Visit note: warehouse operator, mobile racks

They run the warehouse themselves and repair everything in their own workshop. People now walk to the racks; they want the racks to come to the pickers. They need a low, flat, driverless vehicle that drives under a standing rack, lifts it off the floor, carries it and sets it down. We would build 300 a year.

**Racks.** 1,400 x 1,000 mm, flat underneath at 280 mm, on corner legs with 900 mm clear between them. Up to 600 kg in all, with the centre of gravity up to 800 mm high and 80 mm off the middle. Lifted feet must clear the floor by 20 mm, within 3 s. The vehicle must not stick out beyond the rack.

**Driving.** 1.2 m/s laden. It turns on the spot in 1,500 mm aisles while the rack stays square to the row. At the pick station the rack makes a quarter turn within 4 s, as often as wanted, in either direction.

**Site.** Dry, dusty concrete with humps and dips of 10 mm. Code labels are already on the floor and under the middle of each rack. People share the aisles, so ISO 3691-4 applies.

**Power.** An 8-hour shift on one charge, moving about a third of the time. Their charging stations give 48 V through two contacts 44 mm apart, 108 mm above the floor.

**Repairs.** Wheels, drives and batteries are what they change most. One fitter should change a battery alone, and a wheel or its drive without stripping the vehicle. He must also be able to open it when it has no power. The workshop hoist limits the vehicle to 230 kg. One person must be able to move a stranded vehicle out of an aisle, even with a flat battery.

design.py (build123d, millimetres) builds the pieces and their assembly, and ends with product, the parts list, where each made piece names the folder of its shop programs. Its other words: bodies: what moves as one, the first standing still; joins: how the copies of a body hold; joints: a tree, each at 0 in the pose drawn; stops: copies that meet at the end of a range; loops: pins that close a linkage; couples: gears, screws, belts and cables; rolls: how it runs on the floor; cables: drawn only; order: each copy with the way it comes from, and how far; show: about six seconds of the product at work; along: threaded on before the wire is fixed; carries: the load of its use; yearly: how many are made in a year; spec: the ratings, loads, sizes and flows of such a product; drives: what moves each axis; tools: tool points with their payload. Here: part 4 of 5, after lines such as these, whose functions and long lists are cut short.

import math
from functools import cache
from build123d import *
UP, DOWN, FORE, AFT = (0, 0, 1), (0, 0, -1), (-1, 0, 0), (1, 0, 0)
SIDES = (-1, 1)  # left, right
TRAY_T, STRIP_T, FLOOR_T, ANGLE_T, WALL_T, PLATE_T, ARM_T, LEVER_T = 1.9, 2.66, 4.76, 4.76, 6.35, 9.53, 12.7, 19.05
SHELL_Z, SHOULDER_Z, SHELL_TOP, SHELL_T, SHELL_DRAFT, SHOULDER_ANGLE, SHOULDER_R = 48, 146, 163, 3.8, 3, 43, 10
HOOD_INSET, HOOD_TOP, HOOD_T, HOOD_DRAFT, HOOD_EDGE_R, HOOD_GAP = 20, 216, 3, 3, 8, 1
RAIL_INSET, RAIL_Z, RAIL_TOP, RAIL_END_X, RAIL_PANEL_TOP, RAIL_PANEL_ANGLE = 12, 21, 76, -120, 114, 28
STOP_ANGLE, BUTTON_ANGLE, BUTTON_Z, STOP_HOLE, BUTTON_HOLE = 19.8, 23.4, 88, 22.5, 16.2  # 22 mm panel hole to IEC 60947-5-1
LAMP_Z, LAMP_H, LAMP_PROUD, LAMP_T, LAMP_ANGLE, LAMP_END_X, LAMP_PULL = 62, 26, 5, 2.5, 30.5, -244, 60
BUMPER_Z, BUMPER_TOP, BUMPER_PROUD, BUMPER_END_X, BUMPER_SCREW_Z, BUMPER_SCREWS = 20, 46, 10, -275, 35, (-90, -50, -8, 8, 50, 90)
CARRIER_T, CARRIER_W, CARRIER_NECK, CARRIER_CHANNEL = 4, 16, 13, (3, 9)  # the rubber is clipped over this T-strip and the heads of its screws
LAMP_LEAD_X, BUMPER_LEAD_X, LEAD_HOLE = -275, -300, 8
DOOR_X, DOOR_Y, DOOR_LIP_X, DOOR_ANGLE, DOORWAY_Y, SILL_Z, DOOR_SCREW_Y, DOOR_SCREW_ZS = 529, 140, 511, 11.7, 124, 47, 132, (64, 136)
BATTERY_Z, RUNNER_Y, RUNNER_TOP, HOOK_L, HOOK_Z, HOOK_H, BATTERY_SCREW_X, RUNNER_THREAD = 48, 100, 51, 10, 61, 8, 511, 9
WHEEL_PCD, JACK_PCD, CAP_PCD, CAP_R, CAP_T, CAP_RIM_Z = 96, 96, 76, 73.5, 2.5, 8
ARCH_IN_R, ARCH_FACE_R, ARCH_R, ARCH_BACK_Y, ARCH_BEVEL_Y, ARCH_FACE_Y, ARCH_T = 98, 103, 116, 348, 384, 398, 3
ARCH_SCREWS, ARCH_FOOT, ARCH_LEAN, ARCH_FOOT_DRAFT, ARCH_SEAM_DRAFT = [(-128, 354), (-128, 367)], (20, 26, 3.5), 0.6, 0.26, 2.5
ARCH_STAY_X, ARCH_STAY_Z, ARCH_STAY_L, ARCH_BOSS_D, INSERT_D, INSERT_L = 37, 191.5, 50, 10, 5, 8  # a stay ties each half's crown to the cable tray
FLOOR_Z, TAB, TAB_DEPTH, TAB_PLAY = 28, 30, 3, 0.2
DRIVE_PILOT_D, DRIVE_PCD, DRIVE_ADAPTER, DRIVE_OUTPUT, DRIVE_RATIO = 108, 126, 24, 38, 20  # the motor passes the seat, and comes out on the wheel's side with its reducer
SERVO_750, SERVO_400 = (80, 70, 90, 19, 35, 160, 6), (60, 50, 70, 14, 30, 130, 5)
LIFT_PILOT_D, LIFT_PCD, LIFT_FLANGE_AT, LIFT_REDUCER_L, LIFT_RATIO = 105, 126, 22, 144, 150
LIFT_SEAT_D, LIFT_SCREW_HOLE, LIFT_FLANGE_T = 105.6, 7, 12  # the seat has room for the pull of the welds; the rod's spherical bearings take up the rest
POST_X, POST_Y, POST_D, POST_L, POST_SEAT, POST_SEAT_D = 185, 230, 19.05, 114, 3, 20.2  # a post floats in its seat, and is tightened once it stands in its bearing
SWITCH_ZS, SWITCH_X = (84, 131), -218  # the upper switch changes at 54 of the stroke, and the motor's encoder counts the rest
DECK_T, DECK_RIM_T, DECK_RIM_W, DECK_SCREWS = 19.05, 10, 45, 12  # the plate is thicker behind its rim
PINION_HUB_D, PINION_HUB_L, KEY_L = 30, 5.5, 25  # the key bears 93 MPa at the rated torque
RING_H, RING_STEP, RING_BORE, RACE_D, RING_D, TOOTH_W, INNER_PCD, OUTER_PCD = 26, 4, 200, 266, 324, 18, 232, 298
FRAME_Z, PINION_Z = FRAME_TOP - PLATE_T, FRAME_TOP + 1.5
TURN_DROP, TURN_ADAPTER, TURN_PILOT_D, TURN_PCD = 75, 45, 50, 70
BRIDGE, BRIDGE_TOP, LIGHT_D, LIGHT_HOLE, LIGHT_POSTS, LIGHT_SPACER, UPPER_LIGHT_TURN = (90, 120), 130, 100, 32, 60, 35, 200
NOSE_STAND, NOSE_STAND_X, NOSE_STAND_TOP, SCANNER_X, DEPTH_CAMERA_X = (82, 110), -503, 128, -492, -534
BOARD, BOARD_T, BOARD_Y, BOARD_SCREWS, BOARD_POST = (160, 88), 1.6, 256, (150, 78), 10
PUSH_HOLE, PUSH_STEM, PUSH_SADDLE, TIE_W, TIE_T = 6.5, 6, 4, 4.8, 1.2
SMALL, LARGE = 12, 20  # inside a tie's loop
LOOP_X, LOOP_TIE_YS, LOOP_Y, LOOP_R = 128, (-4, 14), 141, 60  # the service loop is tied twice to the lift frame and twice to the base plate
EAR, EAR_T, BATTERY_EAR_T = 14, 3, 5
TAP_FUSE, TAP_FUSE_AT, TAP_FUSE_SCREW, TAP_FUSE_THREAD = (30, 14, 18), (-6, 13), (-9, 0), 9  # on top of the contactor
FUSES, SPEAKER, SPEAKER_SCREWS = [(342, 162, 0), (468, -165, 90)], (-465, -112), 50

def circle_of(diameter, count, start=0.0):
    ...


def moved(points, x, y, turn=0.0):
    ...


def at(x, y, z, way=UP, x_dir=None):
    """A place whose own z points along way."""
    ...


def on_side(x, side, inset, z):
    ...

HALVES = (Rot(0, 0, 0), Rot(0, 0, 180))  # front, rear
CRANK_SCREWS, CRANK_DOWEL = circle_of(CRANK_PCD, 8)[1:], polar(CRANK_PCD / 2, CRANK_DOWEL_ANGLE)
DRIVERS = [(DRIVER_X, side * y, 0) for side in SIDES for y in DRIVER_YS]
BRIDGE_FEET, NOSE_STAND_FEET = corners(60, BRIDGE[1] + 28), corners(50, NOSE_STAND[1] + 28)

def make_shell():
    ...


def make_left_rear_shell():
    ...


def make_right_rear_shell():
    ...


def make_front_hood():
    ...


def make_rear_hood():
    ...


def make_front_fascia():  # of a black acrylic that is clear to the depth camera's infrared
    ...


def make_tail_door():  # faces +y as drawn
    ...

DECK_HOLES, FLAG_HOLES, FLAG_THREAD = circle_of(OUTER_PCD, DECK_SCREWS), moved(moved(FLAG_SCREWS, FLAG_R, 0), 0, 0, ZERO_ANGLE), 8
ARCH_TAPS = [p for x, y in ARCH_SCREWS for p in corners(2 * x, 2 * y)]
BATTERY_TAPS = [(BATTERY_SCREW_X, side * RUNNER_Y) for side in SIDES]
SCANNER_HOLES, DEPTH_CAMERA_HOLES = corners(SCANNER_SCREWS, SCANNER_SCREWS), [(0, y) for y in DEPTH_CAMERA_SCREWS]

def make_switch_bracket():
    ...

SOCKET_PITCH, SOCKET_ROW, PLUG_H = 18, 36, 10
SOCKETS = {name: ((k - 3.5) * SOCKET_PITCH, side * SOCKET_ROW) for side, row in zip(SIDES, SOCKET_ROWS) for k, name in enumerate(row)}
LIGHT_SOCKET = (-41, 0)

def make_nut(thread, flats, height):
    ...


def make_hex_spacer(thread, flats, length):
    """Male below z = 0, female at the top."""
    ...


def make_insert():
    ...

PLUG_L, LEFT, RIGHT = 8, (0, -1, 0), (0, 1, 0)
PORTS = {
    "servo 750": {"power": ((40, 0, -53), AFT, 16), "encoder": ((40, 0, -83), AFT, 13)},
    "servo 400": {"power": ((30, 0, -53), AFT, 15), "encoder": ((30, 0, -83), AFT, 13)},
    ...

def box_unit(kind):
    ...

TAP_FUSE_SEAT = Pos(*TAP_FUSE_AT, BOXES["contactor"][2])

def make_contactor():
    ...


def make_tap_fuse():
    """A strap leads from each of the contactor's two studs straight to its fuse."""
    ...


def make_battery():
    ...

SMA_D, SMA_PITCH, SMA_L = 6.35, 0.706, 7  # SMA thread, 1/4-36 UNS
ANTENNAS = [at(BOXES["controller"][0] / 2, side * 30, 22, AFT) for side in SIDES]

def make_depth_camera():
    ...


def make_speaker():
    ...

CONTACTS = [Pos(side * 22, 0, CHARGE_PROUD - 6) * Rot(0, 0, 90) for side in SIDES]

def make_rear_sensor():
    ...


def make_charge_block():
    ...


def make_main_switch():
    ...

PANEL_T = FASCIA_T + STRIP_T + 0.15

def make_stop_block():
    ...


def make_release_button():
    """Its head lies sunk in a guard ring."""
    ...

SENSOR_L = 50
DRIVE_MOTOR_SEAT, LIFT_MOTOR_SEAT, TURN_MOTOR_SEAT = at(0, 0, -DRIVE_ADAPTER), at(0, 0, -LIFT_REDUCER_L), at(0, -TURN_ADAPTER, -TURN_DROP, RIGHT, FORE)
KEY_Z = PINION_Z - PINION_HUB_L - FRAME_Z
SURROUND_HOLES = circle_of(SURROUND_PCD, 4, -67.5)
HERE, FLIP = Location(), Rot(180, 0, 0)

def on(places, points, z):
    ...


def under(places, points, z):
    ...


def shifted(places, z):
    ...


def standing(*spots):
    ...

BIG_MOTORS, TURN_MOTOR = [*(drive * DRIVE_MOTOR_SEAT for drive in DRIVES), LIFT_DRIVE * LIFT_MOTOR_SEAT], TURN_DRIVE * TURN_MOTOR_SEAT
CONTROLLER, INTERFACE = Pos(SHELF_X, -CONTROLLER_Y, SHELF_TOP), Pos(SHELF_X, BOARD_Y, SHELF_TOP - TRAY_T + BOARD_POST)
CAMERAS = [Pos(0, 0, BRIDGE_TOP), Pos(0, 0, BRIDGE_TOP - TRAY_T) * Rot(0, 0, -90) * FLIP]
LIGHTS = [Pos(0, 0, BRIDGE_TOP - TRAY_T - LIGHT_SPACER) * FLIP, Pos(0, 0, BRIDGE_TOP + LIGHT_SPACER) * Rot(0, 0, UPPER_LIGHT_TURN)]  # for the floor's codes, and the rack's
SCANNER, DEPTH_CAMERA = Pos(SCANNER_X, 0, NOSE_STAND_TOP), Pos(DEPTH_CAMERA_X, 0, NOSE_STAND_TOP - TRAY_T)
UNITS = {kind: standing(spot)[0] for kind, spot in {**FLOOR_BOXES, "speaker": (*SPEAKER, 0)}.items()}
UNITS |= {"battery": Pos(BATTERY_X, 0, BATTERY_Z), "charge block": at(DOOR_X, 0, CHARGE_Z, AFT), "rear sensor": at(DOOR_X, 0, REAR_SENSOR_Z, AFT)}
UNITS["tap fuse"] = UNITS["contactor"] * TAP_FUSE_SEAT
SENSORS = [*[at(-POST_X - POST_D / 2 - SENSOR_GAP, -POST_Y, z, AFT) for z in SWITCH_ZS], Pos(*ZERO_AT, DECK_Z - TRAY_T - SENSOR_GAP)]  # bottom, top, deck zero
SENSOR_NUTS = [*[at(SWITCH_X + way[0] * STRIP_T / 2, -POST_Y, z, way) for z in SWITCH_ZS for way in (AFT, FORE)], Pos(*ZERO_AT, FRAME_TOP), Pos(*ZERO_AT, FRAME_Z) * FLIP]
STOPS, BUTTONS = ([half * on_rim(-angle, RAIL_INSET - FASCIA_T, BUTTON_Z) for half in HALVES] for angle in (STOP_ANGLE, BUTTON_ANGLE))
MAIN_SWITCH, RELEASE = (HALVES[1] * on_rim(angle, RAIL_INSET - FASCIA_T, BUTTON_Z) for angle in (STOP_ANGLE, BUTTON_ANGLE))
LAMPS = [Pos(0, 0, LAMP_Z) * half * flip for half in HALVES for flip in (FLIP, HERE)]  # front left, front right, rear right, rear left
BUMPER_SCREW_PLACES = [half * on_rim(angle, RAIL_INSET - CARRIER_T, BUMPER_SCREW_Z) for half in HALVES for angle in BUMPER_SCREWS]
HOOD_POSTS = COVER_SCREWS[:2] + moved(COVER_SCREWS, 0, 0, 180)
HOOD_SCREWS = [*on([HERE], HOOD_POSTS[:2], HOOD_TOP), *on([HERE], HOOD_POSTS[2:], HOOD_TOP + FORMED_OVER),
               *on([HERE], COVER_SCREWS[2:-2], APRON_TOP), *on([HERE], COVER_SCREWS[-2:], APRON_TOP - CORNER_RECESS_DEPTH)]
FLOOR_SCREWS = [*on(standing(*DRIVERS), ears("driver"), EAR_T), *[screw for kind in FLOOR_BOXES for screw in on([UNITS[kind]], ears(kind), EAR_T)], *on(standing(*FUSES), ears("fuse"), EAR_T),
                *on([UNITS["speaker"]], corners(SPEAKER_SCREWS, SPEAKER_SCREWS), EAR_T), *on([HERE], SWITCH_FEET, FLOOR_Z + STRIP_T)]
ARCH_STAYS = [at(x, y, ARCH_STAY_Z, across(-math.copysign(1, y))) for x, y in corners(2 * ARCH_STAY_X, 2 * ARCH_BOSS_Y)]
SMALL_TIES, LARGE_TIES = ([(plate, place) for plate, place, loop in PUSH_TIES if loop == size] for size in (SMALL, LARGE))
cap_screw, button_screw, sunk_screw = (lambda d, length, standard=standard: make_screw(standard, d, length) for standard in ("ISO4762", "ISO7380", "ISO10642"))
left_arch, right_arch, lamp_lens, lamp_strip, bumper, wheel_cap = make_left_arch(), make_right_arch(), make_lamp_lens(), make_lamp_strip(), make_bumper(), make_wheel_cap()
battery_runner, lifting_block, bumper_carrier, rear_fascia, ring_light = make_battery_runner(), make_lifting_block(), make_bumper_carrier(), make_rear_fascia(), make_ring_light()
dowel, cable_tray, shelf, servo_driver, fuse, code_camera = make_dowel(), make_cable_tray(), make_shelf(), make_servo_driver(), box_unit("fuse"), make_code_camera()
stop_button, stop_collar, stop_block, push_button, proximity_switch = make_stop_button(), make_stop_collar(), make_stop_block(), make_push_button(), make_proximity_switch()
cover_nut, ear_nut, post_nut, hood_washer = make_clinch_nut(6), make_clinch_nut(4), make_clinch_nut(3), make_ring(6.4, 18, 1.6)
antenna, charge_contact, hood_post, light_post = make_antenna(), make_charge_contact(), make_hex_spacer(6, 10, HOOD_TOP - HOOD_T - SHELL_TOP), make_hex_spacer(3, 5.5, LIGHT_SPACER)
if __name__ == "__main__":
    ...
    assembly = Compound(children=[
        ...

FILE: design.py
        DEPTH_CAMERA * make_depth_camera(),  # Depth camera-1
        *[place * button_screw(4, 8) for place in under([SCANNER], SCANNER_HOLES, -TRAY_T) + on([DEPTH_CAMERA], DEPTH_CAMERA_HOLES, TRAY_T)],  # Scanner screw
        Pos(SWITCH_X, -POST_Y, FLOOR_Z) * Rot(0, 0, -90) * make_switch_bracket(),  # Switch bracket-1
        *[place * proximity_switch for place in SENSORS],  # Proximity switch
        *[place * make_nut(12, 18, 6) for place in SENSOR_NUTS],  # Switch nut
        *[place * servo_driver for place in standing(*DRIVERS)],  # Servo driver
        UNITS["battery"] * make_battery(),  # Battery-1
        *[place * cap_screw(5, 12) for place in on([HERE], BATTERY_TAPS, RUNNER_TOP + BATTERY_EAR_T)],  # Battery screw
        UNITS["converter"] * box_unit("converter"),  # Converter-1
        UNITS["contactor"] * make_contactor(),  # Contactor-1
        UNITS["tap fuse"] * make_tap_fuse(),  # Precharge fuse-1
        UNITS["tap fuse"] * Pos(*TAP_FUSE_SCREW, TAP_FUSE[2]) * button_screw(4, 25),  # Precharge fuse screw-1
        UNITS["block"] * box_unit("block"),  # Terminal block-1
        UNITS["switch"] * box_unit("switch"),  # Network switch-1
        UNITS["safety"] * box_unit("safety"),  # Safety controller-1
        UNITS["precharge"] * box_unit("precharge"),  # Precharge unit-1
        UNITS["chopper"] * box_unit("chopper"),  # Brake chopper-1
        *[place * fuse for place in standing(*FUSES)],  # Fuse
        UNITS["speaker"] * make_speaker(),  # Speaker-1
        UNITS["charge block"] * make_charge_block(),  # Charge block-1
        *[UNITS["charge block"] * place * charge_contact for place in CONTACTS],  # Charge contact
        UNITS["rear sensor"] * make_rear_sensor(),  # Rear sensor-1
        Rot(0, 0, -90) * make_tail_door(),  # Tail door-1
        *[at(DOOR_X, side * DOOR_SCREW_Y, z, AFT) * button_screw(5, 8) for side in SIDES for z in DOOR_SCREW_ZS],  # Door screw
        *[place * button_screw(4, 8) for place in FLOOR_SCREWS],  # Floor screw
        *[place * button_screw(4, 6) for place in on([HERE], BRIDGE_FEET + moved(NOSE_STAND_FEET, NOSE_STAND_X, 0), FLOOR_Z + TRAY_T)],  # Foot screw
        *[half * bumper_carrier for half in HALVES],  # Bumper carrier
        *[half * bumper for half in HALVES],  # Bumper
        *[place * button_screw(4, 8) for place in BUMPER_SCREW_PLACES],  # Bumper screw
        HALVES[0] * make_front_fascia(),  # Front fascia-1
        *[HALVES[1] * place * rear_fascia for place in (HERE, Pos(0, 0, 2 * BUTTON_Z) * FLIP)],  # Rear fascia
        *[place * stop_button for place in STOPS],  # Stop button
        *[place * stop_collar for place in STOPS],  # Stop collar
        *[place * stop_block for place in STOPS],  # Stop contact block
        *[place * push_button for place in BUTTONS],  # Push button
        *[place * make_nut(16, 19, 3) for place in under(BUTTONS, [(0, 0)], -PANEL_T)],  # Push button nut
        MAIN_SWITCH * make_main_switch(),  # Main switch-1
        MAIN_SWITCH * make_stop_block(),  # Main switch block-1
        RELEASE * make_release_button(),  # Release button-1
        RELEASE * Pos(0, 0, -PANEL_T) * FLIP * make_nut(16, 19, 3),  # Release button nut-1
        *[place * lamp_strip for place in LAMPS],  # Lamp strip
        *[place * lamp_lens for place in LAMPS],  # Lamp lens
        *[half * left_arch for half in HALVES],  # Left arch
        *[half * right_arch for half in HALVES],  # Right arch
        *[Pos(x, y, FLOOR_Z + ARCH_FOOT[2] - ARCH_FOOT_DRAFT * (abs(y) - ARCH_BACK_Y) / ARCH_FOOT[1]) * button_screw(4, 8) for x, y in ARCH_TAPS],  # Arch screw
        *[place * make_insert() for place in ARCH_STAYS],  # Arch insert
        *[place * make_hex_spacer(4, 7, ARCH_STAY_L) for place in ARCH_STAYS],  # Arch stay
        *[place * button_screw(4, 8) for place in shifted(ARCH_STAYS, ARCH_STAY_L + TRAY_T)],  # Stay screw
        HALVES[0] * make_shell(),  # Shell-1
        HALVES[1] * make_left_rear_shell(),  # Left rear shell-1
        HALVES[1] * make_right_rear_shell(),  # Right rear shell-1
        *[place * hood_post for place in on([HERE], HOOD_POSTS, SHELL_TOP)],  # Hood post
        HERE * make_front_hood(),  # Front hood-1
        HERE * make_rear_hood(),  # Rear hood-1
        *[place * hood_washer for place in HOOD_SCREWS],  # Hood washer
        *[place * button_screw(6, 16) for place in shifted(HOOD_SCREWS, 1.6)],  # Hood screw
    ])

# ---------------------------------------------------------------- cables
#
# Rails
#   48 V drives: battery (30 Ah, 120 A peak) > 60 A fuse > contactor > terminal block > left and right pair of drivers; 16 mm2 single cores, then silicone 2 x 6 mm2.
#     It carries 40 A with both wheel motors at their rating, and 105 A for half a second at their peak. The precharge unit bridges the contactor through 22 ohm (2.3 A),
#     and the contactor closes half a second later; both cores of its 0.75 mm2 lead have a 5 A fuse on the contactor's studs.
#     Braking feeds the battery; above 57 V, with a full pack or an open contactor, the chopper burns it (790 J a stop).
#   48 V charge: rear pads > 40 A fuse > the battery's charge input, which its BMS keeps dead until a charger is found; 6 mm2.
#   24 V control, 3 A: the battery's fused auxiliary output > converter > interface board, which feeds controller, network switch, lamps and proximity switches.
#   24 V safety, 4 A: converter > safety controller, which feeds scanner, rear sensor, both coils, and each driver's logic and brake. Neither 24 V rail passes the contactor.
#   3.3 V logic, 0.1 A: on the interface board.
#   The main switch opens the battery's own contactor, so that all its outputs are dead; with it on, the rear push button wakes the battery.
# Drives: each servo motor has a driver of its own (25 A rated, 70 A peak), a power cable of 4 x 2.5 mm2 with a pair for its brake, and an encoder cable. From left to right
#   the drivers serve deck turn, left wheel, lift, right wheel; one CAN cable runs through all four and ends at the safety controller. Each driver's safety lead brings it
#   24 V, two channels of safe torque off, the requests to stop and to creep, and the supply of its brake.
# Stopping, to ISO 3691-4: stop buttons (2 NC each), bumpers (4-wire) and the scanner's two OSSDs each reach their own pair of inputs of the safety controller, which tests
#   them for shorts. On any of them the drivers ramp down at 1.2 m/s2; at standstill, or after 1.5 s, both torque-off channels open and the brakes lose their supply (SS1).
#     From 1.4 m/s that is 0.82 m; on a floor of friction 0.3, with the load 100 forward, 0.99 m in 1.4 s. In travel the drivers ramp at 0.5 m/s2.
#   Scanner or rear sensor: a protective stop. The contactor stays in, and the vehicle drives on by itself 2 s after the field is clear. Two outputs choose the scanner's
#     field: 1.4 m long for travel, or as narrow as the body for creeping between a rack's legs at a safe 0.3 m/s (SLS).
#   In reverse and turning on the spot only the bumpers count as guards, so the drivers hold each wheel to a safe 0.1 m/s. The edge switches after 2 mm, and with 40 ms
#     of response the vehicle stands 8 mm later: 10 of the edge's 15 mm.
#   Stop button or bumper: latched. The contactor opens as well, and its mirror contact is read back. The front push button resets on its release, whatever the scanner sees.
#   Release button: hold-to-run, on two channels. Only while it is held, with torque off and both stop buttons out, are the wheel brakes lifted, so that the vehicle can be
#     pushed. They fall on a stop button, a new bumper hit, above 0.3 m/s or after 30 s, and the button must then be let go; one that is in at power-up is a fault.
# Fixing: a lead is tied at least every 275 mm, keeps 3 mm from bare cut edges and 5 from all that moves, and passes windows and tray ends over a trim.
#   The three leads to the lift frame roll in a lying U of 323 mm or more from tie to tie; with the frame raised they need 314, at a radius of 100.
#   The tail door's leads hang in loops of 240 mm or more, so that it comes 150 out and stands on the floor while they are unplugged.
# Inputs of the interface board: lift bottom, lift top and deck zero switches. Outputs: four lamp strips, two ring lights. No safety signal passes it.
# Controller: CAN to the interface board and to the battery, audio to the speaker, Ethernet through the switch to the scanner and, with power, to the three cameras.

def end_at(place, body="chassis"):
    return body, place.position, Plane(place).z_dir


def port(place, kind, name, body="chassis"):
    spot, way, _ = PORTS[kind][name]
    return end_at(place * at(*spot, way) * Pos(0, 0, PLUG_L), body)


def unit(kind, name):
    return port(UNITS[kind], kind, name)


def driver(k, name):
    return port(standing(DRIVERS[k])[0], "driver", name)


def socket(name):
    return end_at(INTERFACE * Pos(*SOCKETS[name], BOARD_T + PLUG_H))


def rail_lead(half, side, x, z):
    return end_at(half * on_side(x, side, RAIL_INSET, z) * FLIP)


def bumper_lead(half, side):
    return end_at(half * on_side(BUMPER_LEAD_X, side, RAIL_INSET - CARRIER_T - CARRIER_CHANNEL[0], BUMPER_SCREW_Z) * FLIP)


def service_loop(beside, outside):
    """The two corners of the lying U, for a lead that lies so far beside and outside the middle of its ties."""
    stand_off = PUSH_SADDLE + LARGE / 2 - outside
    return [(LOOP_X + beside, LOOP_Y + outside, z, LOOP_R + outside) for z in (FRAME_Z - stand_off, FLOOR_Z + stand_off)]


LEFT_DRIVER, TURN_DRIVER, LIFT_DRIVER, RIGHT_DRIVER = range(4)
BUTTON_LEAD = at(0, 6, -20, RIGHT)
RED, ORANGE, YELLOW, GREEN, VIOLET, BLUE, DARK = "red rubber", "orange rubber", "yellow rubber", "green rubber", "violet rubber", "blue rubber", "black rubber"
LEADS = {  # diameter, colour, from, to
    "battery plus": (8, RED, unit("battery", "plus"), port(standing(FUSES[0])[0], "fuse", "in")),
    "fused plus": (8, RED, port(standing(FUSES[0])[0], "fuse", "out"), unit("contactor", "in")),
    "switched plus": (8, RED, unit("contactor", "out"), unit("block", "plus")),
    "battery minus": (8, DARK, unit("battery", "minus"), unit("block", "minus")),
    "left feed": (9, DARK, unit("block", "left"), driver(LEFT_DRIVER, "in")),
    "right feed": (9, DARK, unit("block", "right"), driver(RIGHT_DRIVER, "in")),
    "turn feed": (8, DARK, driver(LEFT_DRIVER, "out"), driver(TURN_DRIVER, "in")),
    "lift feed": (8, DARK, driver(RIGHT_DRIVER, "out"), driver(LIFT_DRIVER, "in")),
    **{f"{axis} {name}": (d, colour, port(place, kind, name, body), driver(k, input_name))
       for name, input_name, d, colour in (("power", "motor", 8, ORANGE), ("encoder", "encoder", 6, GREEN))
       for axis, place, kind, body, k in (("left", BIG_MOTORS[0], "servo 750", "left rocker", LEFT_DRIVER), ("right", BIG_MOTORS[1], "servo 750", "right rocker", RIGHT_DRIVER),
                                          ("lift", BIG_MOTORS[2], "servo 750", "chassis", LIFT_DRIVER), ("turn", TURN_MOTOR, "servo 400", "lift frame", TURN_DRIVER))},
    "charge pad plus": (6, RED, unit("charge block", "plus"), port(standing(FUSES[1])[0], "fuse", "out")),
    "charge plus": (6, RED, port(standing(FUSES[1])[0], "fuse", "in"), unit("battery", "charge plus")),
    "charge minus": (6, DARK, unit("charge block", "minus"), unit("battery", "charge minus")),
    "auxiliary": (6, DARK, unit("battery", "aux"), unit("converter", "in")),
    "control supply": (5, DARK, unit("converter", "out"), socket("supply")),
    "driver bus": (4, VIOLET, socket("driver bus"), driver(RIGHT_DRIVER, "bus in")),
    **{f"bus link {n}": (4, VIOLET, driver(a, "bus out"), driver(b, "bus in")) for n, (a, b) in enumerate(((RIGHT_DRIVER, LIFT_DRIVER), (LIFT_DRIVER, LEFT_DRIVER), (LEFT_DRIVER, TURN_DRIVER)), 1)},
    "controller bus": (4, VIOLET, socket("controller bus"), port(CONTROLLER, "controller", "bus")),
    "battery bus": (4, VIOLET, unit("battery", "data"), port(CONTROLLER, "controller", "battery")),
    "controller supply": (4, DARK, socket("controller supply"), port(CONTROLLER, "controller", "supply")),
    "network supply": (4, DARK, socket("network supply"), unit("switch", "supply")),
    "chopper feed": (6, DARK, driver(TURN_DRIVER, "out"), unit("chopper", "link")),
    "precharge poles": (4, RED, unit("tap fuse", "out"), unit("precharge", "poles")),
    "safety supply": (5, DARK, unit("converter", "safety"), unit("safety", "supply")),
    "safety bus": (4, VIOLET, driver(TURN_DRIVER, "bus out"), unit("safety", "bus")),
    **{f"{axis} driver": (5, YELLOW, driver(k, "safety"), unit("safety", f"{axis} driver")) for k, axis in enumerate(("left", "turn", "lift", "right"))},
    "scanner": (5, YELLOW, port(SCANNER, "scanner", "safety"), unit("safety", "scanner")),
    **{name: (4, YELLOW, end, unit("safety", name)) for name, end in {
        "front stop": port(STOPS[0], "stop block", "loop"), "rear stop": port(STOPS[1], "stop block", "loop"), "reset": end_at(BUTTONS[0] * BUTTON_LEAD), "release": end_at(RELEASE * BUTTON_LEAD),
        "front bumper": bumper_lead(HALVES[0], -1), "rear bumper": bumper_lead(HALVES[1], 1), "rear sensor": unit("rear sensor", "signal"),
        "contactor": unit("contactor", "coil"), "precharge": unit("precharge", "coil")}.items()},
    "main switch": (4, DARK, port(MAIN_SWITCH, "stop block", "loop"), unit("battery", "main switch")),
    "uplink": (5, BLUE, port(CONTROLLER, "controller", "network"), unit("switch", "uplink")),
    "scanner data": (5, BLUE, port(SCANNER, "scanner", "data"), unit("switch", "scanner")),
    "depth camera": (5, BLUE, port(DEPTH_CAMERA, "depth camera", "data"), unit("switch", "depth")),
    "upper camera": (5, BLUE, port(CAMERAS[0], "camera", "data"), unit("switch", "upper")),
    "lower camera": (5, BLUE, port(CAMERAS[1], "camera", "data"), unit("switch", "lower")),
    "speaker": (4, DARK, port(CONTROLLER, "controller", "speaker"), unit("speaker", "audio")),
    "wake": (4, DARK, end_at(BUTTONS[1] * BUTTON_LEAD), unit("battery", "wake")),
    **{name: (4, DARK, end, socket(name)) for name, end in {
        **{name: end_at(place * Pos(*LIGHT_SOCKET, BOARD_T + PLUG_H)) for name, place in zip(("lower light", "upper light"), LIGHTS)},
        "front left lamp": rail_lead(HALVES[0], -1, LAMP_LEAD_X, LAMP_Z), "front right lamp": rail_lead(HALVES[0], 1, LAMP_LEAD_X, LAMP_Z),
        "rear right lamp": rail_lead(HALVES[1], -1, LAMP_LEAD_X, LAMP_Z), "rear left lamp": rail_lead(HALVES[1], 1, LAMP_LEAD_X, LAMP_Z),
        **{name: end_at(place * Pos(0, 0, -SENSOR_L) * FLIP, body) for name, place, body in zip(("bottom switch", "top switch", "zero switch"), SENSORS, ("chassis", "chassis", "lift frame"))}}.items()},
}
ROUTES = {  # the corners of each lead's way; a fourth number is the radius of a bend that hangs free between a moving body and the chassis
    "battery plus": [(512, 116, 140), (429, 170, 161), (330, 162, 113)],
    "fused plus": [(354, 162, 119), (403, 156, 119)],
    "switched plus": [(427, 156, 130), (485, 161, 107)],
    "battery minus": [(512, 112, 118), (465, 161, 89)],
    "left feed": [(465, 179, 109), (423, 179, 157), (353, 175, 157), (268, 175, 194), (270, 0, 193), (267, -118, 193), (243, -140, 195), (217, -251, 203), (197, -286, 184), (-125, -285, 185), (-206, -283, 186), (-280, -283, 140)],
    "right feed": [(485, 179, 91), (447, 202, 109), (409, 213, 139), (380, 213, 123), (301, 213, 136), (203, 288, 186), (-148, 294, 184), (-183, 294, 184), (-202, 294, 186), (-280, 327, 154)],
    "turn feed": [(-260, -283, 160), (-280, -327, 141)],
    "lift feed": [(-260, 327, 126), (-260, 330, 155), (-280, 283, 155)],
    "left power": [(-88, -245, 90, 40), (-88, -245, 156), (-144, -256, 154), (-185, -272, 147), (-240, -283, 151)],
    "right power": [(-88, 245, 90, 40), (-88, 245, 155), (-148, 257, 155), (-240, 327, 147)],
    "lift power": [(-289, 135, 204), (-240, 283, 142)],
    "turn power": [(110, -33, 113), (124, -33, 172), *service_loop(-4, -2), (124, -127, 44), (131, -198, 64), (108, -249, 150), (-115, -259, 162), (-150, -254, 163), (-184, -297, 149), (-240, -327, 149)],
    "left encoder": [(-88, -215, 90, 40), (-88, -215, 146), (-134, -245, 155), (-175, -259, 155), (-204, -287, 163), (-220, -283, 131)],
    "right encoder": [(-88, 215, 90, 40), (-88, 215, 145), (-134, 245, 158), (-177, 262, 158), (-220, 327, 158)],
    "lift encoder": [(-289, 165, 201), (-220, 283, 147)],
    "turn encoder": [(119, -63, 113), (132, -16, 172), *service_loop(4, -2), (132, -131, 44), (141, -193, 69), (91, -247, 162), (-155, -247, 162), (-220, -327, 155)],
    "charge pad plus": [(515, -9, 176), (511, -46, 176), (511, -46, 77), (511, -153, 86), (468, -153, 102)],
    "charge plus": [(468, -177, 81), (512, -105, 100)],
    "charge minus": [(515, 9, 177), (512, 48, 177), (512, 37, 61), (512, 76, 61)],
    "auxiliary": [(512, -116, 116), (424, -162, 127)],
    "control supply": [(360, -162, 113), (291, -147, 192), (291, 115, 192), (411, 220, 205)],
    "driver bus": [(285, 292, 196), (277, 305, 203), (126, 305, 191), (-210, 305, 191), (-210, 305, 172), (-174, 327, 130)],
    "bus link 1": [(-160, 327, 137), (-174, 283, 137)],
    "bus link 2": [(-160, 283, 133), (-283, 255, 181), (-385, 233, 181), (-385, 216, 182), (-389, -64, 188), (-391, -227, 176), (-174, -283, 135)],
    "bus link 3": [(-160, -283, 135), (-174, -327, 144)],
    "controller bus": [(339, 220, 204), (288, 117, 188), (286, -102, 188), (250, -216, 190)],
    "battery bus": [(512, -135, 144), (418, -169, 159), (368, -188, 190)],
    "controller supply": [(393, 220, 200), (277, 124, 207), (271, 109, 201), (264, -153, 201), (247, -232, 190)],
    "network supply": [(303, 292, 202), (173, 278, 186), (-171, 283, 186), (-383, 229, 186), (-396, 196, 186), (-487, 126, 77)],
    "chopper feed": [(-260, -327, 134), (-205, -294, 184), (106, -294, 184), (212, -294, 187), (201, -270, 75)],
    "precharge poles": [(415, 175, 125), (445, 180, 125), (445, 202, 131), (307, 207, 131), (241, 270, 74)],
    "safety supply": [(336, -162, 116), (281, -181, 145), (244, -181, 179), (244, -226, 179), (209, -293, 200), (112, -293, 190), (-211, -290, 190), (-222, -291, 164), (-248, -164, 120)],
    "safety bus": [(-160, -327, 137), (-320, -164, 133)],
    "left driver": [(-196, -283, 157), (-209, -253, 159), (-296, -164, 120)],
    "turn driver": [(-196, -327, 142), (-308, -164, 124)],
    "lift driver": [(-196, 283, 154), (-380, 231, 178), (-379, -121, 182), (-381, -163, 177), (-284, -142, 118)],
    "right driver": [(-196, 327, 140), (-216, 315, 140), (-384, 227, 173), (-386, -145, 173), (-296, -142, 117)],
    "scanner": [(-492, -57, 142), (-414, -153, 41), (-330, -142, 124), (-308, -142, 124)],
    "front stop": [(-490, -232, 55), (-480, -170, 33), (-405, -144, 45), (-337, -116, 121), (-332, -142, 121)],
    "rear stop": [(490, 232, 52), (472, 222, 52), (424, 210, 143), (233, 198, 127), (233, 219, 181), (189, 279, 192), (-180, 279, 192), (-382, 228, 192), (-382, 214, 186), (-382, -144, 186), (-248, -142, 119)],
    "reset": [(-479, -274, 112), (-469, -249, 101), (-480, -184, 42), (-480, -171, 38), (-403, -155, 47), (-335, -155, 121), (-320, -142, 121)],
    "release": [(479, -274, 103), (457, -212, 130), (240, -212, 130), (240, -226, 179), (187, -282, 191), (-1, -282, 192), (-9, -287, 201), (-176, -296, 194), (-210, -288, 201), (-272, -164, 116)],
    "front bumper": [(-300, -382, 35), (-316, -230, 41), (-332, -184, 121), (-332, -164, 121)],
    "rear bumper": [(300, -368, 35), (268, -340, 55), (289, -265, 66), (234, -210, 127), (227, -232, 186), (185, -279, 186), (-192, -279, 191), (-284, -164, 168)],
    "rear sensor": [(509, 0, 160), (506, 29, 123), (508, 6, 68), (508, -136, 80), (460, -173, 142), (355, -173, 161), (292, -182, 176), (183, -279, 196), (-209, -280, 197), (-260, -164, 144)],
    "contactor": [(430, 176, 101), (407, 182, 132), (285, 180, 180), (210, 300, 183), (-207, 300, 190), (-390, 233, 174), (-391, -153, 175), (-260, -142, 120)],
    "precharge": [(209, 270, 68), (205, 296, 187), (-121, 296, 192), (-392, 238, 181), (-384, -68, 179), (-380, -76, 175), (-380, -145, 175), (-292, -140, 129), (-272, -142, 115)],
    "main switch": [(490, -232, 52), (490, -215, 52), (512, -106, 132)],
    "uplink": [(263, -284, 190), (207, -305, 193), (-146, -305, 188), (-176, -298, 188), (-199, -298, 192), (-313, -270, 166), (-382, -227, 180), (-392, 3, 180), (-465, 126, 134)],
    "scanner data": [(-492, 48, 142), (-465, 98, 70)],
    "depth camera": [(-534, 20, 77), (-454, 44, 77), (-454, 62, 80), (-487, 98, 80)],
    "upper camera": [(0, 59, 146), (-75, 88, 40), (-212, 103, 47), (-241, 103, 40), (-341, 103, 40), (-423, 98, 80), (-443, 98, 80)],
    "lower camera": [(-42, 0, 112), (-74, 88, 34), (-216, 77, 48), (-235, 105, 35), (-341, 105, 35), (-422, 126, 80), (-443, 126, 80)],
    "speaker": [(264, -268, 190), (170, -299, 193), (-202, -306, 196), (-383, -228, 186), (-404, -175, 186), (-465, -112, 77)],
    "wake": [(479, 274, 109), (512, 94, 98)],
    "lower light": [(-41, 0, 72), (-59, 90, 36), (66, 148, 36), (106, 153, 58), (148, 230, 38), (217, 205, 87), (264, 205, 206), (357, 220, 206)],
    "upper light": [(39, 14, 189), (50, 30, 189), (57, 148, 39), (114, 166, 50), (155, 227, 37), (218, 227, 78), (250, 209, 171), (330, 209, 196), (375, 220, 202)],
    "front left lamp": [(-275, -369, 62), (-225, -309, 204), (-206, -287, 194), (-27, -288, 194), (171, -288, 194), (192, -288, 201), (218, -256, 210), (274, -109, 188), (284, 145, 188), (339, 292, 202)],
    "front right lamp": [(-275, 369, 62), (-245, 345, 119), (-202, 305, 186), (129, 305, 186), (321, 292, 207)],
    "rear right lamp": [(275, 376, 62), (272, 332, 62), (286, 264, 69), (228, 205, 135), (257, 230, 178), (375, 292, 203)],
    "rear left lamp": [(275, -373, 62), (272, -332, 62), (285, -269, 69), (234, -206, 137), (247, -206, 172), (289, -164, 196), (276, -51, 207), (276, 96, 192), (316, 220, 198), (357, 292, 203)],
    "bottom switch": [(-266, -230, 84), (-219, -306, 188), (-146, -301, 194), (129, -289, 199), (209, -281, 198), (267, -171, 201), (290, 108, 201), (303, 220, 201)],
    "top switch": [(-254, -230, 131), (-264, -240, 121), (-252, -280, 138), (-218, -307, 183), (-180, -300, 183), (193, -300, 182), (212, -300, 198), (286, -154, 193), (286, 111, 193), (321, 220, 202)],
    "zero switch": [(214, -109, 158), (129, -12, 179), *service_loop(1, 5), (129, -131, 37), (209, -210, 82), (243, -201, 172), (277, -163, 192), (285, 220, 201)],
}


def cable(name):
    """A lead with each corner bent to three diameters, or to the corner's own radius."""
    d, colour, (body, start, way_out), (_, end, way_in) = LEADS[name]
    line = [start, *[Vector(*corner[:3]) for corner in ROUTES[name]], end]
    through = [(body, start, way_out)]
    for a, b, c, corner in zip(line, line[1:], line[2:], ROUTES[name]):
        before, after, free = (b - a).normalized(), (c - b).normalized(), len(corner) > 3
        tangent = (corner[3] if free else 3 * d) * math.tan(math.radians(before.get_angle(after)) / 2)
        if free and body == "lift frame":
            through.append((body, Vector(b.X, LOOP_TIE_YS[1], b.Z), before))
        elif not free or body == "chassis":
            through.append((body, b - before * tangent, before))
        body = "chassis" if free else body
        through.append((body, b + after * tangent, after))
    through.append(("chassis", end, -way_in))
    return {"d": d, "finish": colour, "through": [[on_body, [round(v, 1) for v in spot], [round(v, 3) for v in way]] for on_body, spot, way in through]}


CABLES = [cable(name) for name in ROUTES]

# ---------------------------------------------------------------- product

def copies(name, *numbers):
    return [f"{name}-{n}" for n in numbers]


def run(name, first, last):
    return copies(name, *range(first, last + 1))


def batch(name, k, size):
    """The k-th set of size copies, counted from 1."""
    return run(name, (k - 1) * size + 1, k * size)


def point(place):
    return [round(v, 3) for v in place.position]


def way_of(place):
    return [round(v, 4) for v in Plane(place).z_dir]


def put(names, way=UP, travel=260):
    return {"put": [names] if isinstance(names, str) else names, "from": list(way), "travel": travel}


def put_by(names, *moves):
    return {"put": [names] if isinstance(names, str) else names, "path": [list(move) for move in moves]}


def group(name, first, *steps):
    return {"group": name, "steps": [{"put": [first] if isinstance(first, str) else first}, *steps]}


def thread(d, place, depth, male=False, pitch=None):
    return {"male": male, "d": d, "pitch": pitch or {3: 0.5, 4: 0.7, 5: 0.8, 6: 1, 8: 1.25, 12: 1.75}[d], "from": point(place), "to": point(place * Pos(0, 0, depth))}


def taps(d, points, z, depth, place=HERE):
    return [thread(d, hole, depth) for hole in on([place], points, z)]


def made(name, material, finish):
    return {name: {"folder": name.lower().replace(" ", "_"), "material": material, "finish": finish}}


def bought(name, what, material=None, finish=None, grams=None, threads=None, **more):
    facts = {"bought": what, "material": material, "finish": finish, "grams": grams, "threads": threads, **more}
    return {name: {key: value for key, value in facts.items() if value}}


STEEL, TOUGH, ALUMINIUM, SHEET = "mild steel S235", "steel C45", "aluminium 6061-T6", "galvanised steel DX51D"
BLACK_PAINT, BLACK, GREY, ZINC = "black paint", "black plastic", "dark grey plastic", "zinc steel"
MOTOR_750 = "AC servo motor 48 V 750 W 3000 rpm 2.4 N m, 80 flange, with 24 V holding brake 3.2 N m and 17-bit absolute encoder"
MOTOR_400 = "AC servo motor 48 V 400 W 3000 rpm 1.27 N m, 60 flange, with 24 V holding brake 1.3 N m and 17-bit absolute encoder"
DRIVE_GEAR = "planetary wheel hub reducer 20:1 with tapered roller output bearings, sealed, 6 kN radial"
LIFT_GEAR = "planetary reducer 150:1, three stages, flange output, sealed, 400 N m"
TURN_GEAR = "right-angle planetary reducer 40:1, 60 frame, sealed, 50 N m"
CASTER, ROD_BEARING = "low swivel caster, 75 mm polyurethane wheel on ball bearings, 300 kg", "spherical plain bearing GE20C, maintenance-free"
PIVOT_BEARING = "spherical plain bearing GE15C, maintenance-free"
SLEWING = "four-point ball slewing ring, 266 race, external gear module 2.5 x 135 teeth, hardened, sealed"
STOP, BUTTON = "emergency stop switch 22 mm, 2 NC contacts 24 V 2 A, with guard collar", "push button switch 16 mm 24 V 1 A"
MAIN, HOLD_TO_RUN = "key-operated main switch 22 mm, key pulls out on and off, 60 V 2 A", "momentary push button switch 16 mm, 2 NO contacts 24 V 1 A, with guard ring"
CHARGER = "charging contact block 60 V 30 A, two brass pads"


def motor_taps(size, seat):
    return taps(size[6], circle_of(size[2], 4, 45), 0, 13, seat)


def spacer_threads(d, length):
    return [thread(d, HERE, -2 * d, True), thread(d, Pos(0, 0, length), -14)]


PIECES = {}
for name in ("Base plate", "Side wall", "Front rib", "Cross rib", "Bulkhead", "Motor plate", "Outrigger", "Rocker cheek", "Beam cheek", "Beam gusset", "Cover bracket", "Rail", "Caster beam", "Beam hub", "Rocker arm",
             "Rocker hub", "Caster pad", "Guide bracket", "Lift frame", "Switch bracket", "Wheel rim", "Lift shaft", "Bell crank", "Lift lever", "Battery runner", "Door frame", "Lifting block"):
    PIECES |= made(name, STEEL, BLACK_PAINT)
for name in ("Lift link", "Tie rod", "Connecting rod", "Lift lug"):
    PIECES |= made(name, STEEL, ZINC)
for name in ("Stub axle", "Rocker stop", "Link pin", "Crank pin", "Crank disc", "Pinion"):
    PIECES |= made(name, TOUGH, "blackened steel")
for name in ("Cable tray", "Cross tray", "Shelf", "Camera bridge", "Scanner stand", "Zero flag"):
    PIECES |= made(name, SHEET, ZINC)
for name in ("Front hood", "Rear hood", "Gear guard", "Camera surround", "Wheel cap", "Left arch", "Right arch"):
    PIECES |= made(name, "ABS", BLACK)
for name in ("Shell", "Left rear shell", "Right rear shell"):
    PIECES |= made(name, "ABS", "white plastic")

for piece in (
        made("Tail door", "aluminium 5052-H32", BLACK_PAINT), made("Linear bearing", "acetal (POM)", BLACK), made("Front fascia", "acrylic", "#101214 plastic"),
        made("Rear fascia", "acrylic", "#101214 plastic"), made("Lamp lens", "PC", "#1fa858 plastic"), made("Wheel tread", "TPU", BLACK), made("Deck", ALUMINIUM, "aluminium"),
        *[made(name, "rubber NBR", "#45494f rubber") for name in ("Deck pad", "Pad plug")], made("Type plate", "stainless steel 304", "stainless steel"), made("Camera window", "acrylic", "clear"),
        made("Guide post", "hardened shaft steel", "steel"), made("Interface board", "FR4", "green plastic"), made("Ring light", "FR4", "white plastic"),
        bought("Pivot bearing ball", PIVOT_BEARING, "steel", "steel", 13), bought("Pivot bearing ring", PIVOT_BEARING, "steel", "blackened steel", 12),
        bought("Link bush", "flanged bronze bush 16 x 20 x 12, self-lubricating", "phosphor bronze", "bronze", 14),
        bought("Link clip", "DIN6799 12"), bought("Dowel", "ISO2338 6x16"), bought("Board standoff", "STANDOFF M3x10"), bought("Switch nut", "ISO4035 M12x1"),
        bought("Ear nut", "CLINCH M4"), bought("Post nut", "CLINCH M3"), bought("Arch insert", "INSERT M4x8"), bought("Arch stay", "hexagon spacer M4 x 50, male-female", "steel", ZINC, 15, spacer_threads(4, ARCH_STAY_L)),
        *[bought(name, "push-on edge trim for 6 mm plate, cut to length", "rubber EPDM", "black rubber", grams) for name, grams in (("Rib trim", 12), ("Loop trim", 9), ("Cheek trim", 7), ("Wall trim", 1))],
        *[bought(name, "push-on edge trim for 2 mm sheet, cut to length", "rubber EPDM", "black rubber", grams) for name, grams in (("Tray trim", 1), ("Shelf trim", 2))],
        *[bought(name, f"cable tie 4.8 x {length} with fir-tree foot for a 6.5 mm hole", "PA6", BLACK, 1, flexible=True) for name, length in (("Small push tie", 100), ("Large push tie", 160))],
        bought("Lead bush", "ribbed push-in cable grommet for an 8 mm hole", "rubber EPDM", "black rubber", 1), bought("Cable tie", "cable tie 4.8 x 200", "PA6", BLACK, 1, flexible=True),
        bought("Cover nut", "CLINCH M6"), bought("Hood washer", "large washer ISO 7093, 6.4 x 18 x 1.6", "steel", "blackened steel", 3),
        bought("Link washer", "wave spring washer 16.5 x 22 x 0.3, three waves, 1.3 free height", "spring steel", "blackened steel", 0.4),
        bought("Crank clip", "E-clip DIN 6799, size 15", "spring steel", "blackened steel", 4),
        bought("Pinion washer", "extra large washer ISO 7094, 5.5 x 18 x 2", "steel", ZINC, 4),
        bought("Pinion key", "parallel key DIN 6885 B 5 x 5 x 25", "steel", "steel", 5), bought("Surround spacer", "round spacer 4.3 x 8 x 13", "aluminium", "aluminium", 1),
        bought("Hood post", "hexagon spacer M6 x 50, male-female", "steel", ZINC, 33, spacer_threads(6, HOOD_TOP - HOOD_T - SHELL_TOP)),
        bought("Ring light post", "hexagon spacer M3 x 35, male-female", "brass", "brass", 7, spacer_threads(3, LIGHT_SPACER)),
        bought("Caster plate", CASTER, "steel", ZINC, 550), bought("Caster fork", CASTER, "steel", ZINC, 480), bought("Caster wheel", CASTER, "polyurethane", BLACK, 380),
        bought("Servo motor", MOTOR_750, "aluminium", BLACK_PAINT, 2500), bought("Servo motor shaft", MOTOR_750, "steel", "steel", 800),
        bought("Turn motor", MOTOR_400, "aluminium", BLACK_PAINT, 1250), bought("Turn motor shaft", MOTOR_400, "steel", "steel", 380),
        bought("Drive reducer", DRIVE_GEAR, "steel", "blackened steel", 2200, motor_taps(SERVO_750, DRIVE_MOTOR_SEAT)),
        bought("Drive reducer input", DRIVE_GEAR, "steel", "steel", 150), bought("Drive reducer hub", DRIVE_GEAR, "steel", "steel", 1350, taps(5, circle_of(WHEEL_PCD, 8), DRIVE_OUTPUT, -15)),
        bought("Lift reducer", LIFT_GEAR, "steel", "aluminium", 6400, taps(6, circle_of(LIFT_PCD, 8), -LIFT_FLANGE_AT, -LIFT_FLANGE_T) + motor_taps(SERVO_750, LIFT_MOTOR_SEAT)),
        bought("Lift reducer input", LIFT_GEAR, "steel", "steel", 200),
        bought("Lift reducer output", LIFT_GEAR, "steel", "steel", 1100, taps(6, CRANK_SCREWS, 0, -12)),
        bought("Turn reducer", TURN_GEAR, "aluminium", "aluminium", 1900, taps(6, circle_of(TURN_PCD, 4, 45), 0, -11) + motor_taps(SERVO_400, TURN_MOTOR_SEAT)),
        bought("Turn reducer input", TURN_GEAR, "steel", "steel", 110), bought("Turn reducer output", TURN_GEAR, "steel", "steel", 280, taps(5, [(0, 0)], KEY_Z + KEY_L, -13)),
        bought("Rod bearing ball", ROD_BEARING, "steel", "steel", 33), bought("Rod bearing ring", ROD_BEARING, "steel", "blackened steel", 32),
        bought("Slewing inner ring", SLEWING, "steel", "steel", 4700, taps(4, SURROUND_HOLES, RING_H, -11)), bought("Slewing gear ring", SLEWING, "steel", "steel", 6300, taps(8, DECK_HOLES, RING_H, -16)),
        bought("Servo driver", "servo driver 48 V, 25 A rated, 70 A peak, CANopen, 24 V logic supply, with two-channel safe torque off, SS1, SLS and safe brake output", "aluminium", BLACK_PAINT, 520),
        bought("Safety controller", "safety controller 24 V 5 W, PL e, with two-channel inputs, test pulses, safe outputs, CANopen and coded plugs", "plastic", "#e8b81c plastic", 330),
        bought("Precharge unit", "precharge relay 48 V, coil 24 V 1 W, with fused 22 ohm 25 W resistor", "aluminium", "aluminium", 90),
        bought("Brake chopper", "brake chopper for a 48 V link, cuts in at 57 V, with 2.2 ohm resistor, 1.5 kJ a stop", "aluminium", "aluminium", 240),
        bought("Rear sensor", "diffuse photoelectric obstacle sensor 24 V 2 W, three fanned beams, 1.5 m, two outputs", "plastic", BLACK, 70),
        bought("Battery", "LiFePO4 battery pack 48 V 30 Ah, 120 A peak, with BMS protection, thermistors, contactor, main switch and wake inputs", "steel", "#27496d paint", 14000),
        bought("Converter", "DC-DC converter 48 V to 24 V 10 A 240 W, fused", "aluminium", "aluminium", 480),
        bought("Contactor", "DC contactor 48 V 150 A, coil 24 V 4 W, with mirror contact", "plastic", BLACK, 300, taps(4, [TAP_FUSE_SCREW], 0, -TAP_FUSE_THREAD, TAP_FUSE_SEAT)),
        bought("Precharge fuse", "stud-fed fuse holder with two blade fuses 58 V 5 A", "plastic", BLACK, 15), bought("Fuse", "fuse holder with bolt-down fuse 58 V (60 A main, 40 A charge)", "plastic", BLACK, 60),
        bought("Terminal block", "covered power terminal block, 2 poles, 125 A", "plastic", GREY, 120), bought("Network switch", "Ethernet switch 24 V 30 W, 5 ports with PoE", "aluminium", GREY, 180),
        bought("Controller", "fanless vehicle controller 24 V 25 W with CAN, Ethernet, Wi-Fi, gyro and audio amplifier", "aluminium", "aluminium", 650, [thread(SMA_D, place, SMA_L, True, SMA_PITCH) for place in ANTENNAS]),
        bought("Antenna", "Wi-Fi stub antenna with SMA plug", "plastic", BLACK, 8, [thread(SMA_D, HERE, SMA_L + 1, False, SMA_PITCH)]), bought("Code camera", "code-reading camera, PoE 4 W, with lens", "aluminium", BLACK_PAINT, 130),
        bought("Laser scanner", "2D laser scanner 24 V 3 W, 270 degrees, with two safety outputs (OSSD) and field-select inputs", "plastic", BLACK, 250, taps(4, SCANNER_HOLES, 0, 9)),
        bought("Depth camera", "depth camera, PoE 4 W", "aluminium", GREY, 110, taps(4, DEPTH_CAMERA_HOLES, 0, -9)), bought("Speaker", "loudspeaker 8 ohm 3 W", "steel", BLACK, 90),
        bought("Charge block", CHARGER, "plastic", BLACK, 380), bought("Charge contact", CHARGER, "brass", "brass", 34),
        bought("Proximity switch", "inductive proximity switch M12, 24 V PNP, 4 mm", "brass", "nickel", 28, [thread(12, HERE, 6 - SENSOR_L, True, 1)]),
        bought("Stop button", STOP, "plastic", "#d21f1f plastic", 15, [thread(22, HERE, -20, True, 1.5)]), bought("Stop collar", STOP, "plastic", "#e8b81c plastic", 6),
        bought("Stop contact block", STOP, "plastic", BLACK, 35, [thread(22, Pos(0, 0, -PANEL_T), PANEL_T - 21, False, 1.5)]),
        bought("Push button", BUTTON, "stainless steel", "blackened steel", 14, [thread(16, HERE, -16, True, 1)]), bought("Push button nut", BUTTON, "brass", "nickel", 3, [thread(16, HERE, 3, False, 1)]),
        bought("Lamp strip", "LED strip 24 V 2 W, self-adhesive", "silicone", "white plastic", 12),
        bought("Main switch", MAIN, "plastic", BLACK, 18, [thread(22, HERE, -20, True, 1.5)]), bought("Main switch block", MAIN, "plastic", BLACK, 35, [thread(22, Pos(0, 0, -PANEL_T), PANEL_T - 21, False, 1.5)]),
        bought("Release button", HOLD_TO_RUN, "stainless steel", "stainless steel", 14, [thread(16, HERE, -16, True, 1)]), bought("Release button nut", HOLD_TO_RUN, "brass", "nickel", 3, [thread(16, HERE, 3, False, 1)]),
        bought("Bumper carrier", "aluminium T-strip 16 x 4 for a safety edge, bent and drilled to order", "aluminium", "aluminium", 190),
        bought("Bumper", "safety edge switch 24 V, 4-wire, hollow clip-on EPDM profile", "rubber EPDM", "black rubber", 430)):
    PIECES |= piece
PATCH_SCREWS = ("Hood screw", "Arch screw", "Stay screw", "Guard screw", "Surround screw", "Wheel cap screw", "Board screw", "Linear bearing screw", "Precharge fuse screw")  # liquid thread lock would crack the plastics that they hold
for size, names in {"ISO4762 M4x10": ["Wheel cap screw"], "ISO4762 M5x12": ["Battery screw"], "ISO4762 M5x20": ["Wheel screw", "Turn motor screw"],
                    "ISO4762 M6x20": ["Motor screw", "Lug screw", "Crank screw", "Lift reducer screw"], "ISO4762 M6x12": ["Guide bracket screw"],
                    "ISO4762 M8x16": ["Caster screw"], "ISO4762 M8x20": ["Post screw"], "ISO4762 M8x25": ["Slewing ring screw"], "ISO4762 M8x30": ["Drive reducer screw"],
                    "ISO7380 M3x6": ["Board screw"], "ISO7380 M4x6": ["Foot screw"], "ISO7380 M4x8": ["Floor screw", "Ear screw", "Scanner screw", "Arch screw", "Stay screw", "Flag screw", "Bumper screw"],
                    "ISO7380 M4x10": ["Guard screw"], "ISO7380 M4x25": ["Surround screw", "Precharge fuse screw"], "ISO7380 M5x8": ["Cable tray screw", "Cross tray screw", "Shelf screw", "Door screw", "Linear bearing screw"],
                    "ISO7380 M5x12": ["Pinion screw"], "ISO7380 M6x16": ["Hood screw"], "ISO10642 M5x12": ["Stub screw"], "ISO10642 M6x20": ["Turn reducer screw"], "ISO10642 M8x30": ["Deck screw"]}.items():
    for name in names:
        PIECES |= bought(name, f"{size} with {'nylon patch' if name in PATCH_SCREWS else 'thread lock'}", finish="blackened steel")

HANDS, ENDS = ("left", "right"), ("front", "rear")
CORNERS = [f"{end} {hand}" for end in ENDS for hand in HANDS]


def caster_mount(n):
    return [f"Caster pad-{n}", f"Caster plate-{n}", *batch("Caster screw", n, 4)]


def pin_set(*numbers):
    return copies("Link pin", *numbers) + copies("Link washer", *numbers) + copies("Link clip", *numbers)


def rod_pin_set(n):
    return [f"{name}-{n}" for name in ("Crank pin", "Rod bearing ball", "Crank clip")]


TIE_PLATES = {f"{name}-{n}": plate for name, ties in (("Small push tie", SMALL_TIES), ("Large push tie", LARGE_TIES)) for n, (plate, _) in enumerate(ties, 1)}


def ties_on(*names):
    return [tie for tie, plate in TIE_PLATES.items() if plate.startswith(names)]


BODIES = {
    "chassis": ["Base plate-1"],
    "beam": ["Caster beam-1", "Beam hub-1", *batch("Pivot bearing ring", 1, 2), *caster_mount(1), *caster_mount(2)],
    **{f"{hand} rocker": [f"Rocker arm-{n}", f"Rocker hub-{n}", *batch("Pivot bearing ring", n + 1, 2), *caster_mount(n + 2), f"Drive reducer-{n}", *batch("Drive reducer screw", n, 6), f"Servo motor-{n}",
                          *batch("Motor screw", n, 4)] for n, hand in enumerate(HANDS, 1)},
    **{f"{hand} wheel": [f"Wheel rim-{n}", f"Wheel tread-{n}", f"Drive reducer hub-{n}", f"Wheel cap-{n}", *batch("Wheel screw", n, 8), *batch("Wheel cap screw", n, 4)] for n, hand in enumerate(HANDS, 1)},
    **{f"{hand} rotor": [f"Servo motor shaft-{n}", f"Drive reducer input-{n}"] for n, hand in enumerate(HANDS, 1)},
    **{f"{corner} fork": [f"Caster fork-{n}"] for n, corner in enumerate(CORNERS, 1)},
    **{f"{corner} caster": [f"Caster wheel-{n}"] for n, corner in enumerate(CORNERS, 1)},
    "crank": ["Crank disc-1", "Lift reducer output-1", "Dowel-3", *run("Crank screw", 1, 7), *rod_pin_set(1)],
    "lift rotor": ["Servo motor shaft-3", "Lift reducer input-1"],
    "rod": ["Connecting rod-1", *run("Rod bearing ring", 1, 2)],
    "front shaft": ["Lift shaft-1", *batch("Bell crank", 1, 2), *batch("Pivot bearing ring", 4, 2), *pin_set(1, 2, 9, 10), "Lift lever-1", *rod_pin_set(2)],
    "rear shaft": ["Lift shaft-2", *batch("Bell crank", 2, 2), *batch("Pivot bearing ring", 5, 2), *pin_set(3, 4, 11, 12)],
    **{f"{corner} link": [f"Lift link-{n}", *copies("Link bush", n, n + 4)] for n, corner in enumerate(CORNERS, 1)},
    **{f"{hand} tie rod": [f"Tie rod-{n}", *copies("Link bush", n + 8, n + 10)] for n, hand in enumerate(HANDS, 1)},
    "lift frame": ["Lift frame-1", *run("Lift lug", 1, 4), *run("Lug screw", 1, 8), *pin_set(5, 6, 7, 8), *run("Guide post", 1, 4), *run("Post screw", 1, 4), "Turn reducer-1", *run("Turn reducer screw", 1, 4),
                   "Turn motor-1", *run("Turn motor screw", 1, 4), "Slewing inner ring-1", *run("Slewing ring screw", 1, 8), "Dowel-1", "Gear guard-1", *run("Guard screw", 1, 4),
                   "Proximity switch-3", *run("Switch nut", 5, 6), "Camera surround-1", "Camera window-1", *run("Surround spacer", 1, 4), *run("Surround screw", 1, 4), *ties_on("Lift frame")],
    "deck": ["Deck-1", "Slewing gear ring-1", "Dowel-2", *run("Deck screw", 1, DECK_SCREWS), "Deck pad-1", *run("Pad plug", 1, DECK_SCREWS), "Type plate-1", "Zero flag-1", *run("Flag screw", 1, 2)],
    "pinion": ["Pinion-1", "Turn reducer output-1", "Pinion key-1", "Pinion washer-1", "Pinion screw-1"],
    "turn rotor": ["Turn motor shaft-1", "Turn reducer input-1"],
}


def joined(how, one, others):
    return [[one, other, how] for other in others]


ARCHES = ("Left arch-1", "Right arch-1", "Right arch-2", "Left arch-2")
WINDOW_TRIMS = {"Rib trim-1": "Bulkhead-1", "Rib trim-2": "Bulkhead-1", "Rib trim-3": "Front rib-1", "Rib trim-4": "Cross rib-1",
                **{f"{trim}-{n}": f"{plate}-{n}" for trim, plate in (("Loop trim", "Side wall"), ("Cheek trim", "Rocker cheek")) for n in (1, 2)}}
TRIMS = {**WINDOW_TRIMS, "Shelf trim-1": "Shelf-1", "Shelf trim-2": "Shelf-2", "Tray trim-5": "Cross tray-1", "Tray trim-6": "Cross tray-1",
         **{f"{trim}-{n}": f"{plate}-{(n + 1) // 2}" for trim, plate in (("Tray trim", "Cable tray"), ("Wall trim", "Side wall")) for n in (1, 2, 3, 4)}}
JOINS = [
    *joined("weld", "Base plate-1", [*run("Side wall", 1, 2), "Front rib-1", *run("Cross rib", 1, 2), "Bulkhead-1", "Motor plate-1", *run("Outrigger", 1, 4), *run("Rocker cheek", 1, 2), "Beam cheek-1",
                                     *run("Beam gusset", 1, 2), *run("Cover bracket", 1, 12), *run("Rail", 1, 2), *run("Battery runner", 1, 2), "Door frame-1", *run("Lifting block", 1, 4)]),
    *[join for n in (1, 2) for join in (
        *joined("weld", f"Side wall-{n}", ["Front rib-1", *run("Cross rib", 1, 2), "Bulkhead-1", *batch("Outrigger", n, 2)]), *joined("weld", f"Rocker cheek-{n}", batch("Outrigger", n, 2)),
        *joined("weld", f"Beam gusset-{n}", ["Bulkhead-1", "Beam cheek-1"]), *joined("weld", f"Rocker arm-{n}", [f"Rocker hub-{n}", f"Caster pad-{n + 2}"]),
        *joined("weld", f"Lift shaft-{n}", batch("Bell crank", n, 2)), *joined("press", f"Rocker hub-{n}", batch("Pivot bearing ring", n + 1, 2)), *joined("press", f"Lift shaft-{n}", batch("Pivot bearing ring", n + 3, 2)),
        *joined("press", f"Tie rod-{n}", copies("Link bush", n + 8, n + 10)), [f"Wheel tread-{n}", f"Wheel rim-{n}", "overmould"],
        ["Connecting rod-1", f"Rod bearing ring-{n}", "press"], [f"Crank clip-{n}", f"Crank pin-{n}", "snap"], [f"Bumper-{n}", f"Bumper carrier-{n}", "snap"],
        *joined("weld", f"Rail-{n}", batch("Lifting block", n, 2)), *joined("weld", f"Battery runner-{n}", ["Cross rib-2", "Door frame-1"]))],
    *[join for n in (1, 2, 3, 4) for join in (
        *joined("press", f"Bell crank-{n}", copies("Link pin", n, n + 8)), [f"Lift lug-{n}", f"Link pin-{n + 4}", "press"], *joined("press", f"Lift link-{n}", copies("Link bush", n, n + 4)),
        *joined("glue", f"Rail-{(n + 1) // 2}", [f"Lamp lens-{n}", f"Lamp strip-{n}"]), ["Shelf-2", f"Board standoff-{n}", "press"])],
    *[join for n in range(1, 13) for join in ([f"Link clip-{n}", f"Link pin-{n}", "snap"], [f"Cover nut-{n}", f"Cover bracket-{n}", "press"])],
    *joined("weld", "Motor plate-1", ["Bulkhead-1", "Front rib-1"]), *joined("weld", "Caster beam-1", ["Beam hub-1", *run("Caster pad", 1, 2)]), *joined("press", "Beam hub-1", run("Pivot bearing ring", 1, 2)),
    ["Lift shaft-1", "Lift lever-1", "weld"], ["Crank disc-1", "Crank pin-1", "press"], ["Lift lever-1", "Crank pin-2", "press"],
    ["Lift frame-1", "Dowel-1", "press"], ["Slewing gear ring-1", "Dowel-2", "press"], ["Lift reducer output-1", "Dowel-3", "press"],
    *joined("press", "Shelf-1", run("Ear nut", 1, 2)), *joined("press", "Camera bridge-1", [*run("Ear nut", 3, 6), *run("Post nut", 1, 8)]), *joined("press", "Tail door-1", run("Ear nut", 7, 10)),
    *[[arch, f"Arch insert-{n}", "press"] for n, arch in enumerate(ARCHES, 1)],  # the inserts are pressed in hot
    *[join for n in (1, 2) for join in (*joined("press", f"Rail-{n}", batch("Lead bush", n, 3)), *joined("tie", f"Cable tray-{n}", batch("Cable tie", n, 5)))], *joined("tie", "Cross tray-1", run("Cable tie", 11, 13)),
    *[[plate, trim, "press" if trim in WINDOW_TRIMS else "clamp"] for trim, plate in TRIMS.items()],  # a trim holds by its lips, which pinch the plate
    *[[plate, tie, "press"] for tie, plate in TIE_PLATES.items()], *joined("press", "Deck pad-1", run("Pad plug", 1, DECK_SCREWS)),
    *joined("glue", "Deck-1", ["Deck pad-1", "Type plate-1"]), ["Camera surround-1", "Camera window-1", "glue"], ["Rail-1", "Front fascia-1", "glue"], *joined("glue", "Rail-2", run("Rear fascia", 1, 2)),
]


def hinge(name, parent, body, place, axis=RIGHT, **more):
    return {"name": name, "type": "hinge", "on": parent, "moves": body, "at": point(place), "axis": list(axis), **more}


def pinned(one, other, place):
    return {"between": [one, other], "at": point(place), "axis": list(RIGHT)}


def geared(rotor, joint, ratio, *between):
    return {"follows": rotor, "drive": joint, "ratio": ratio, "between": list(between), "unit": True}
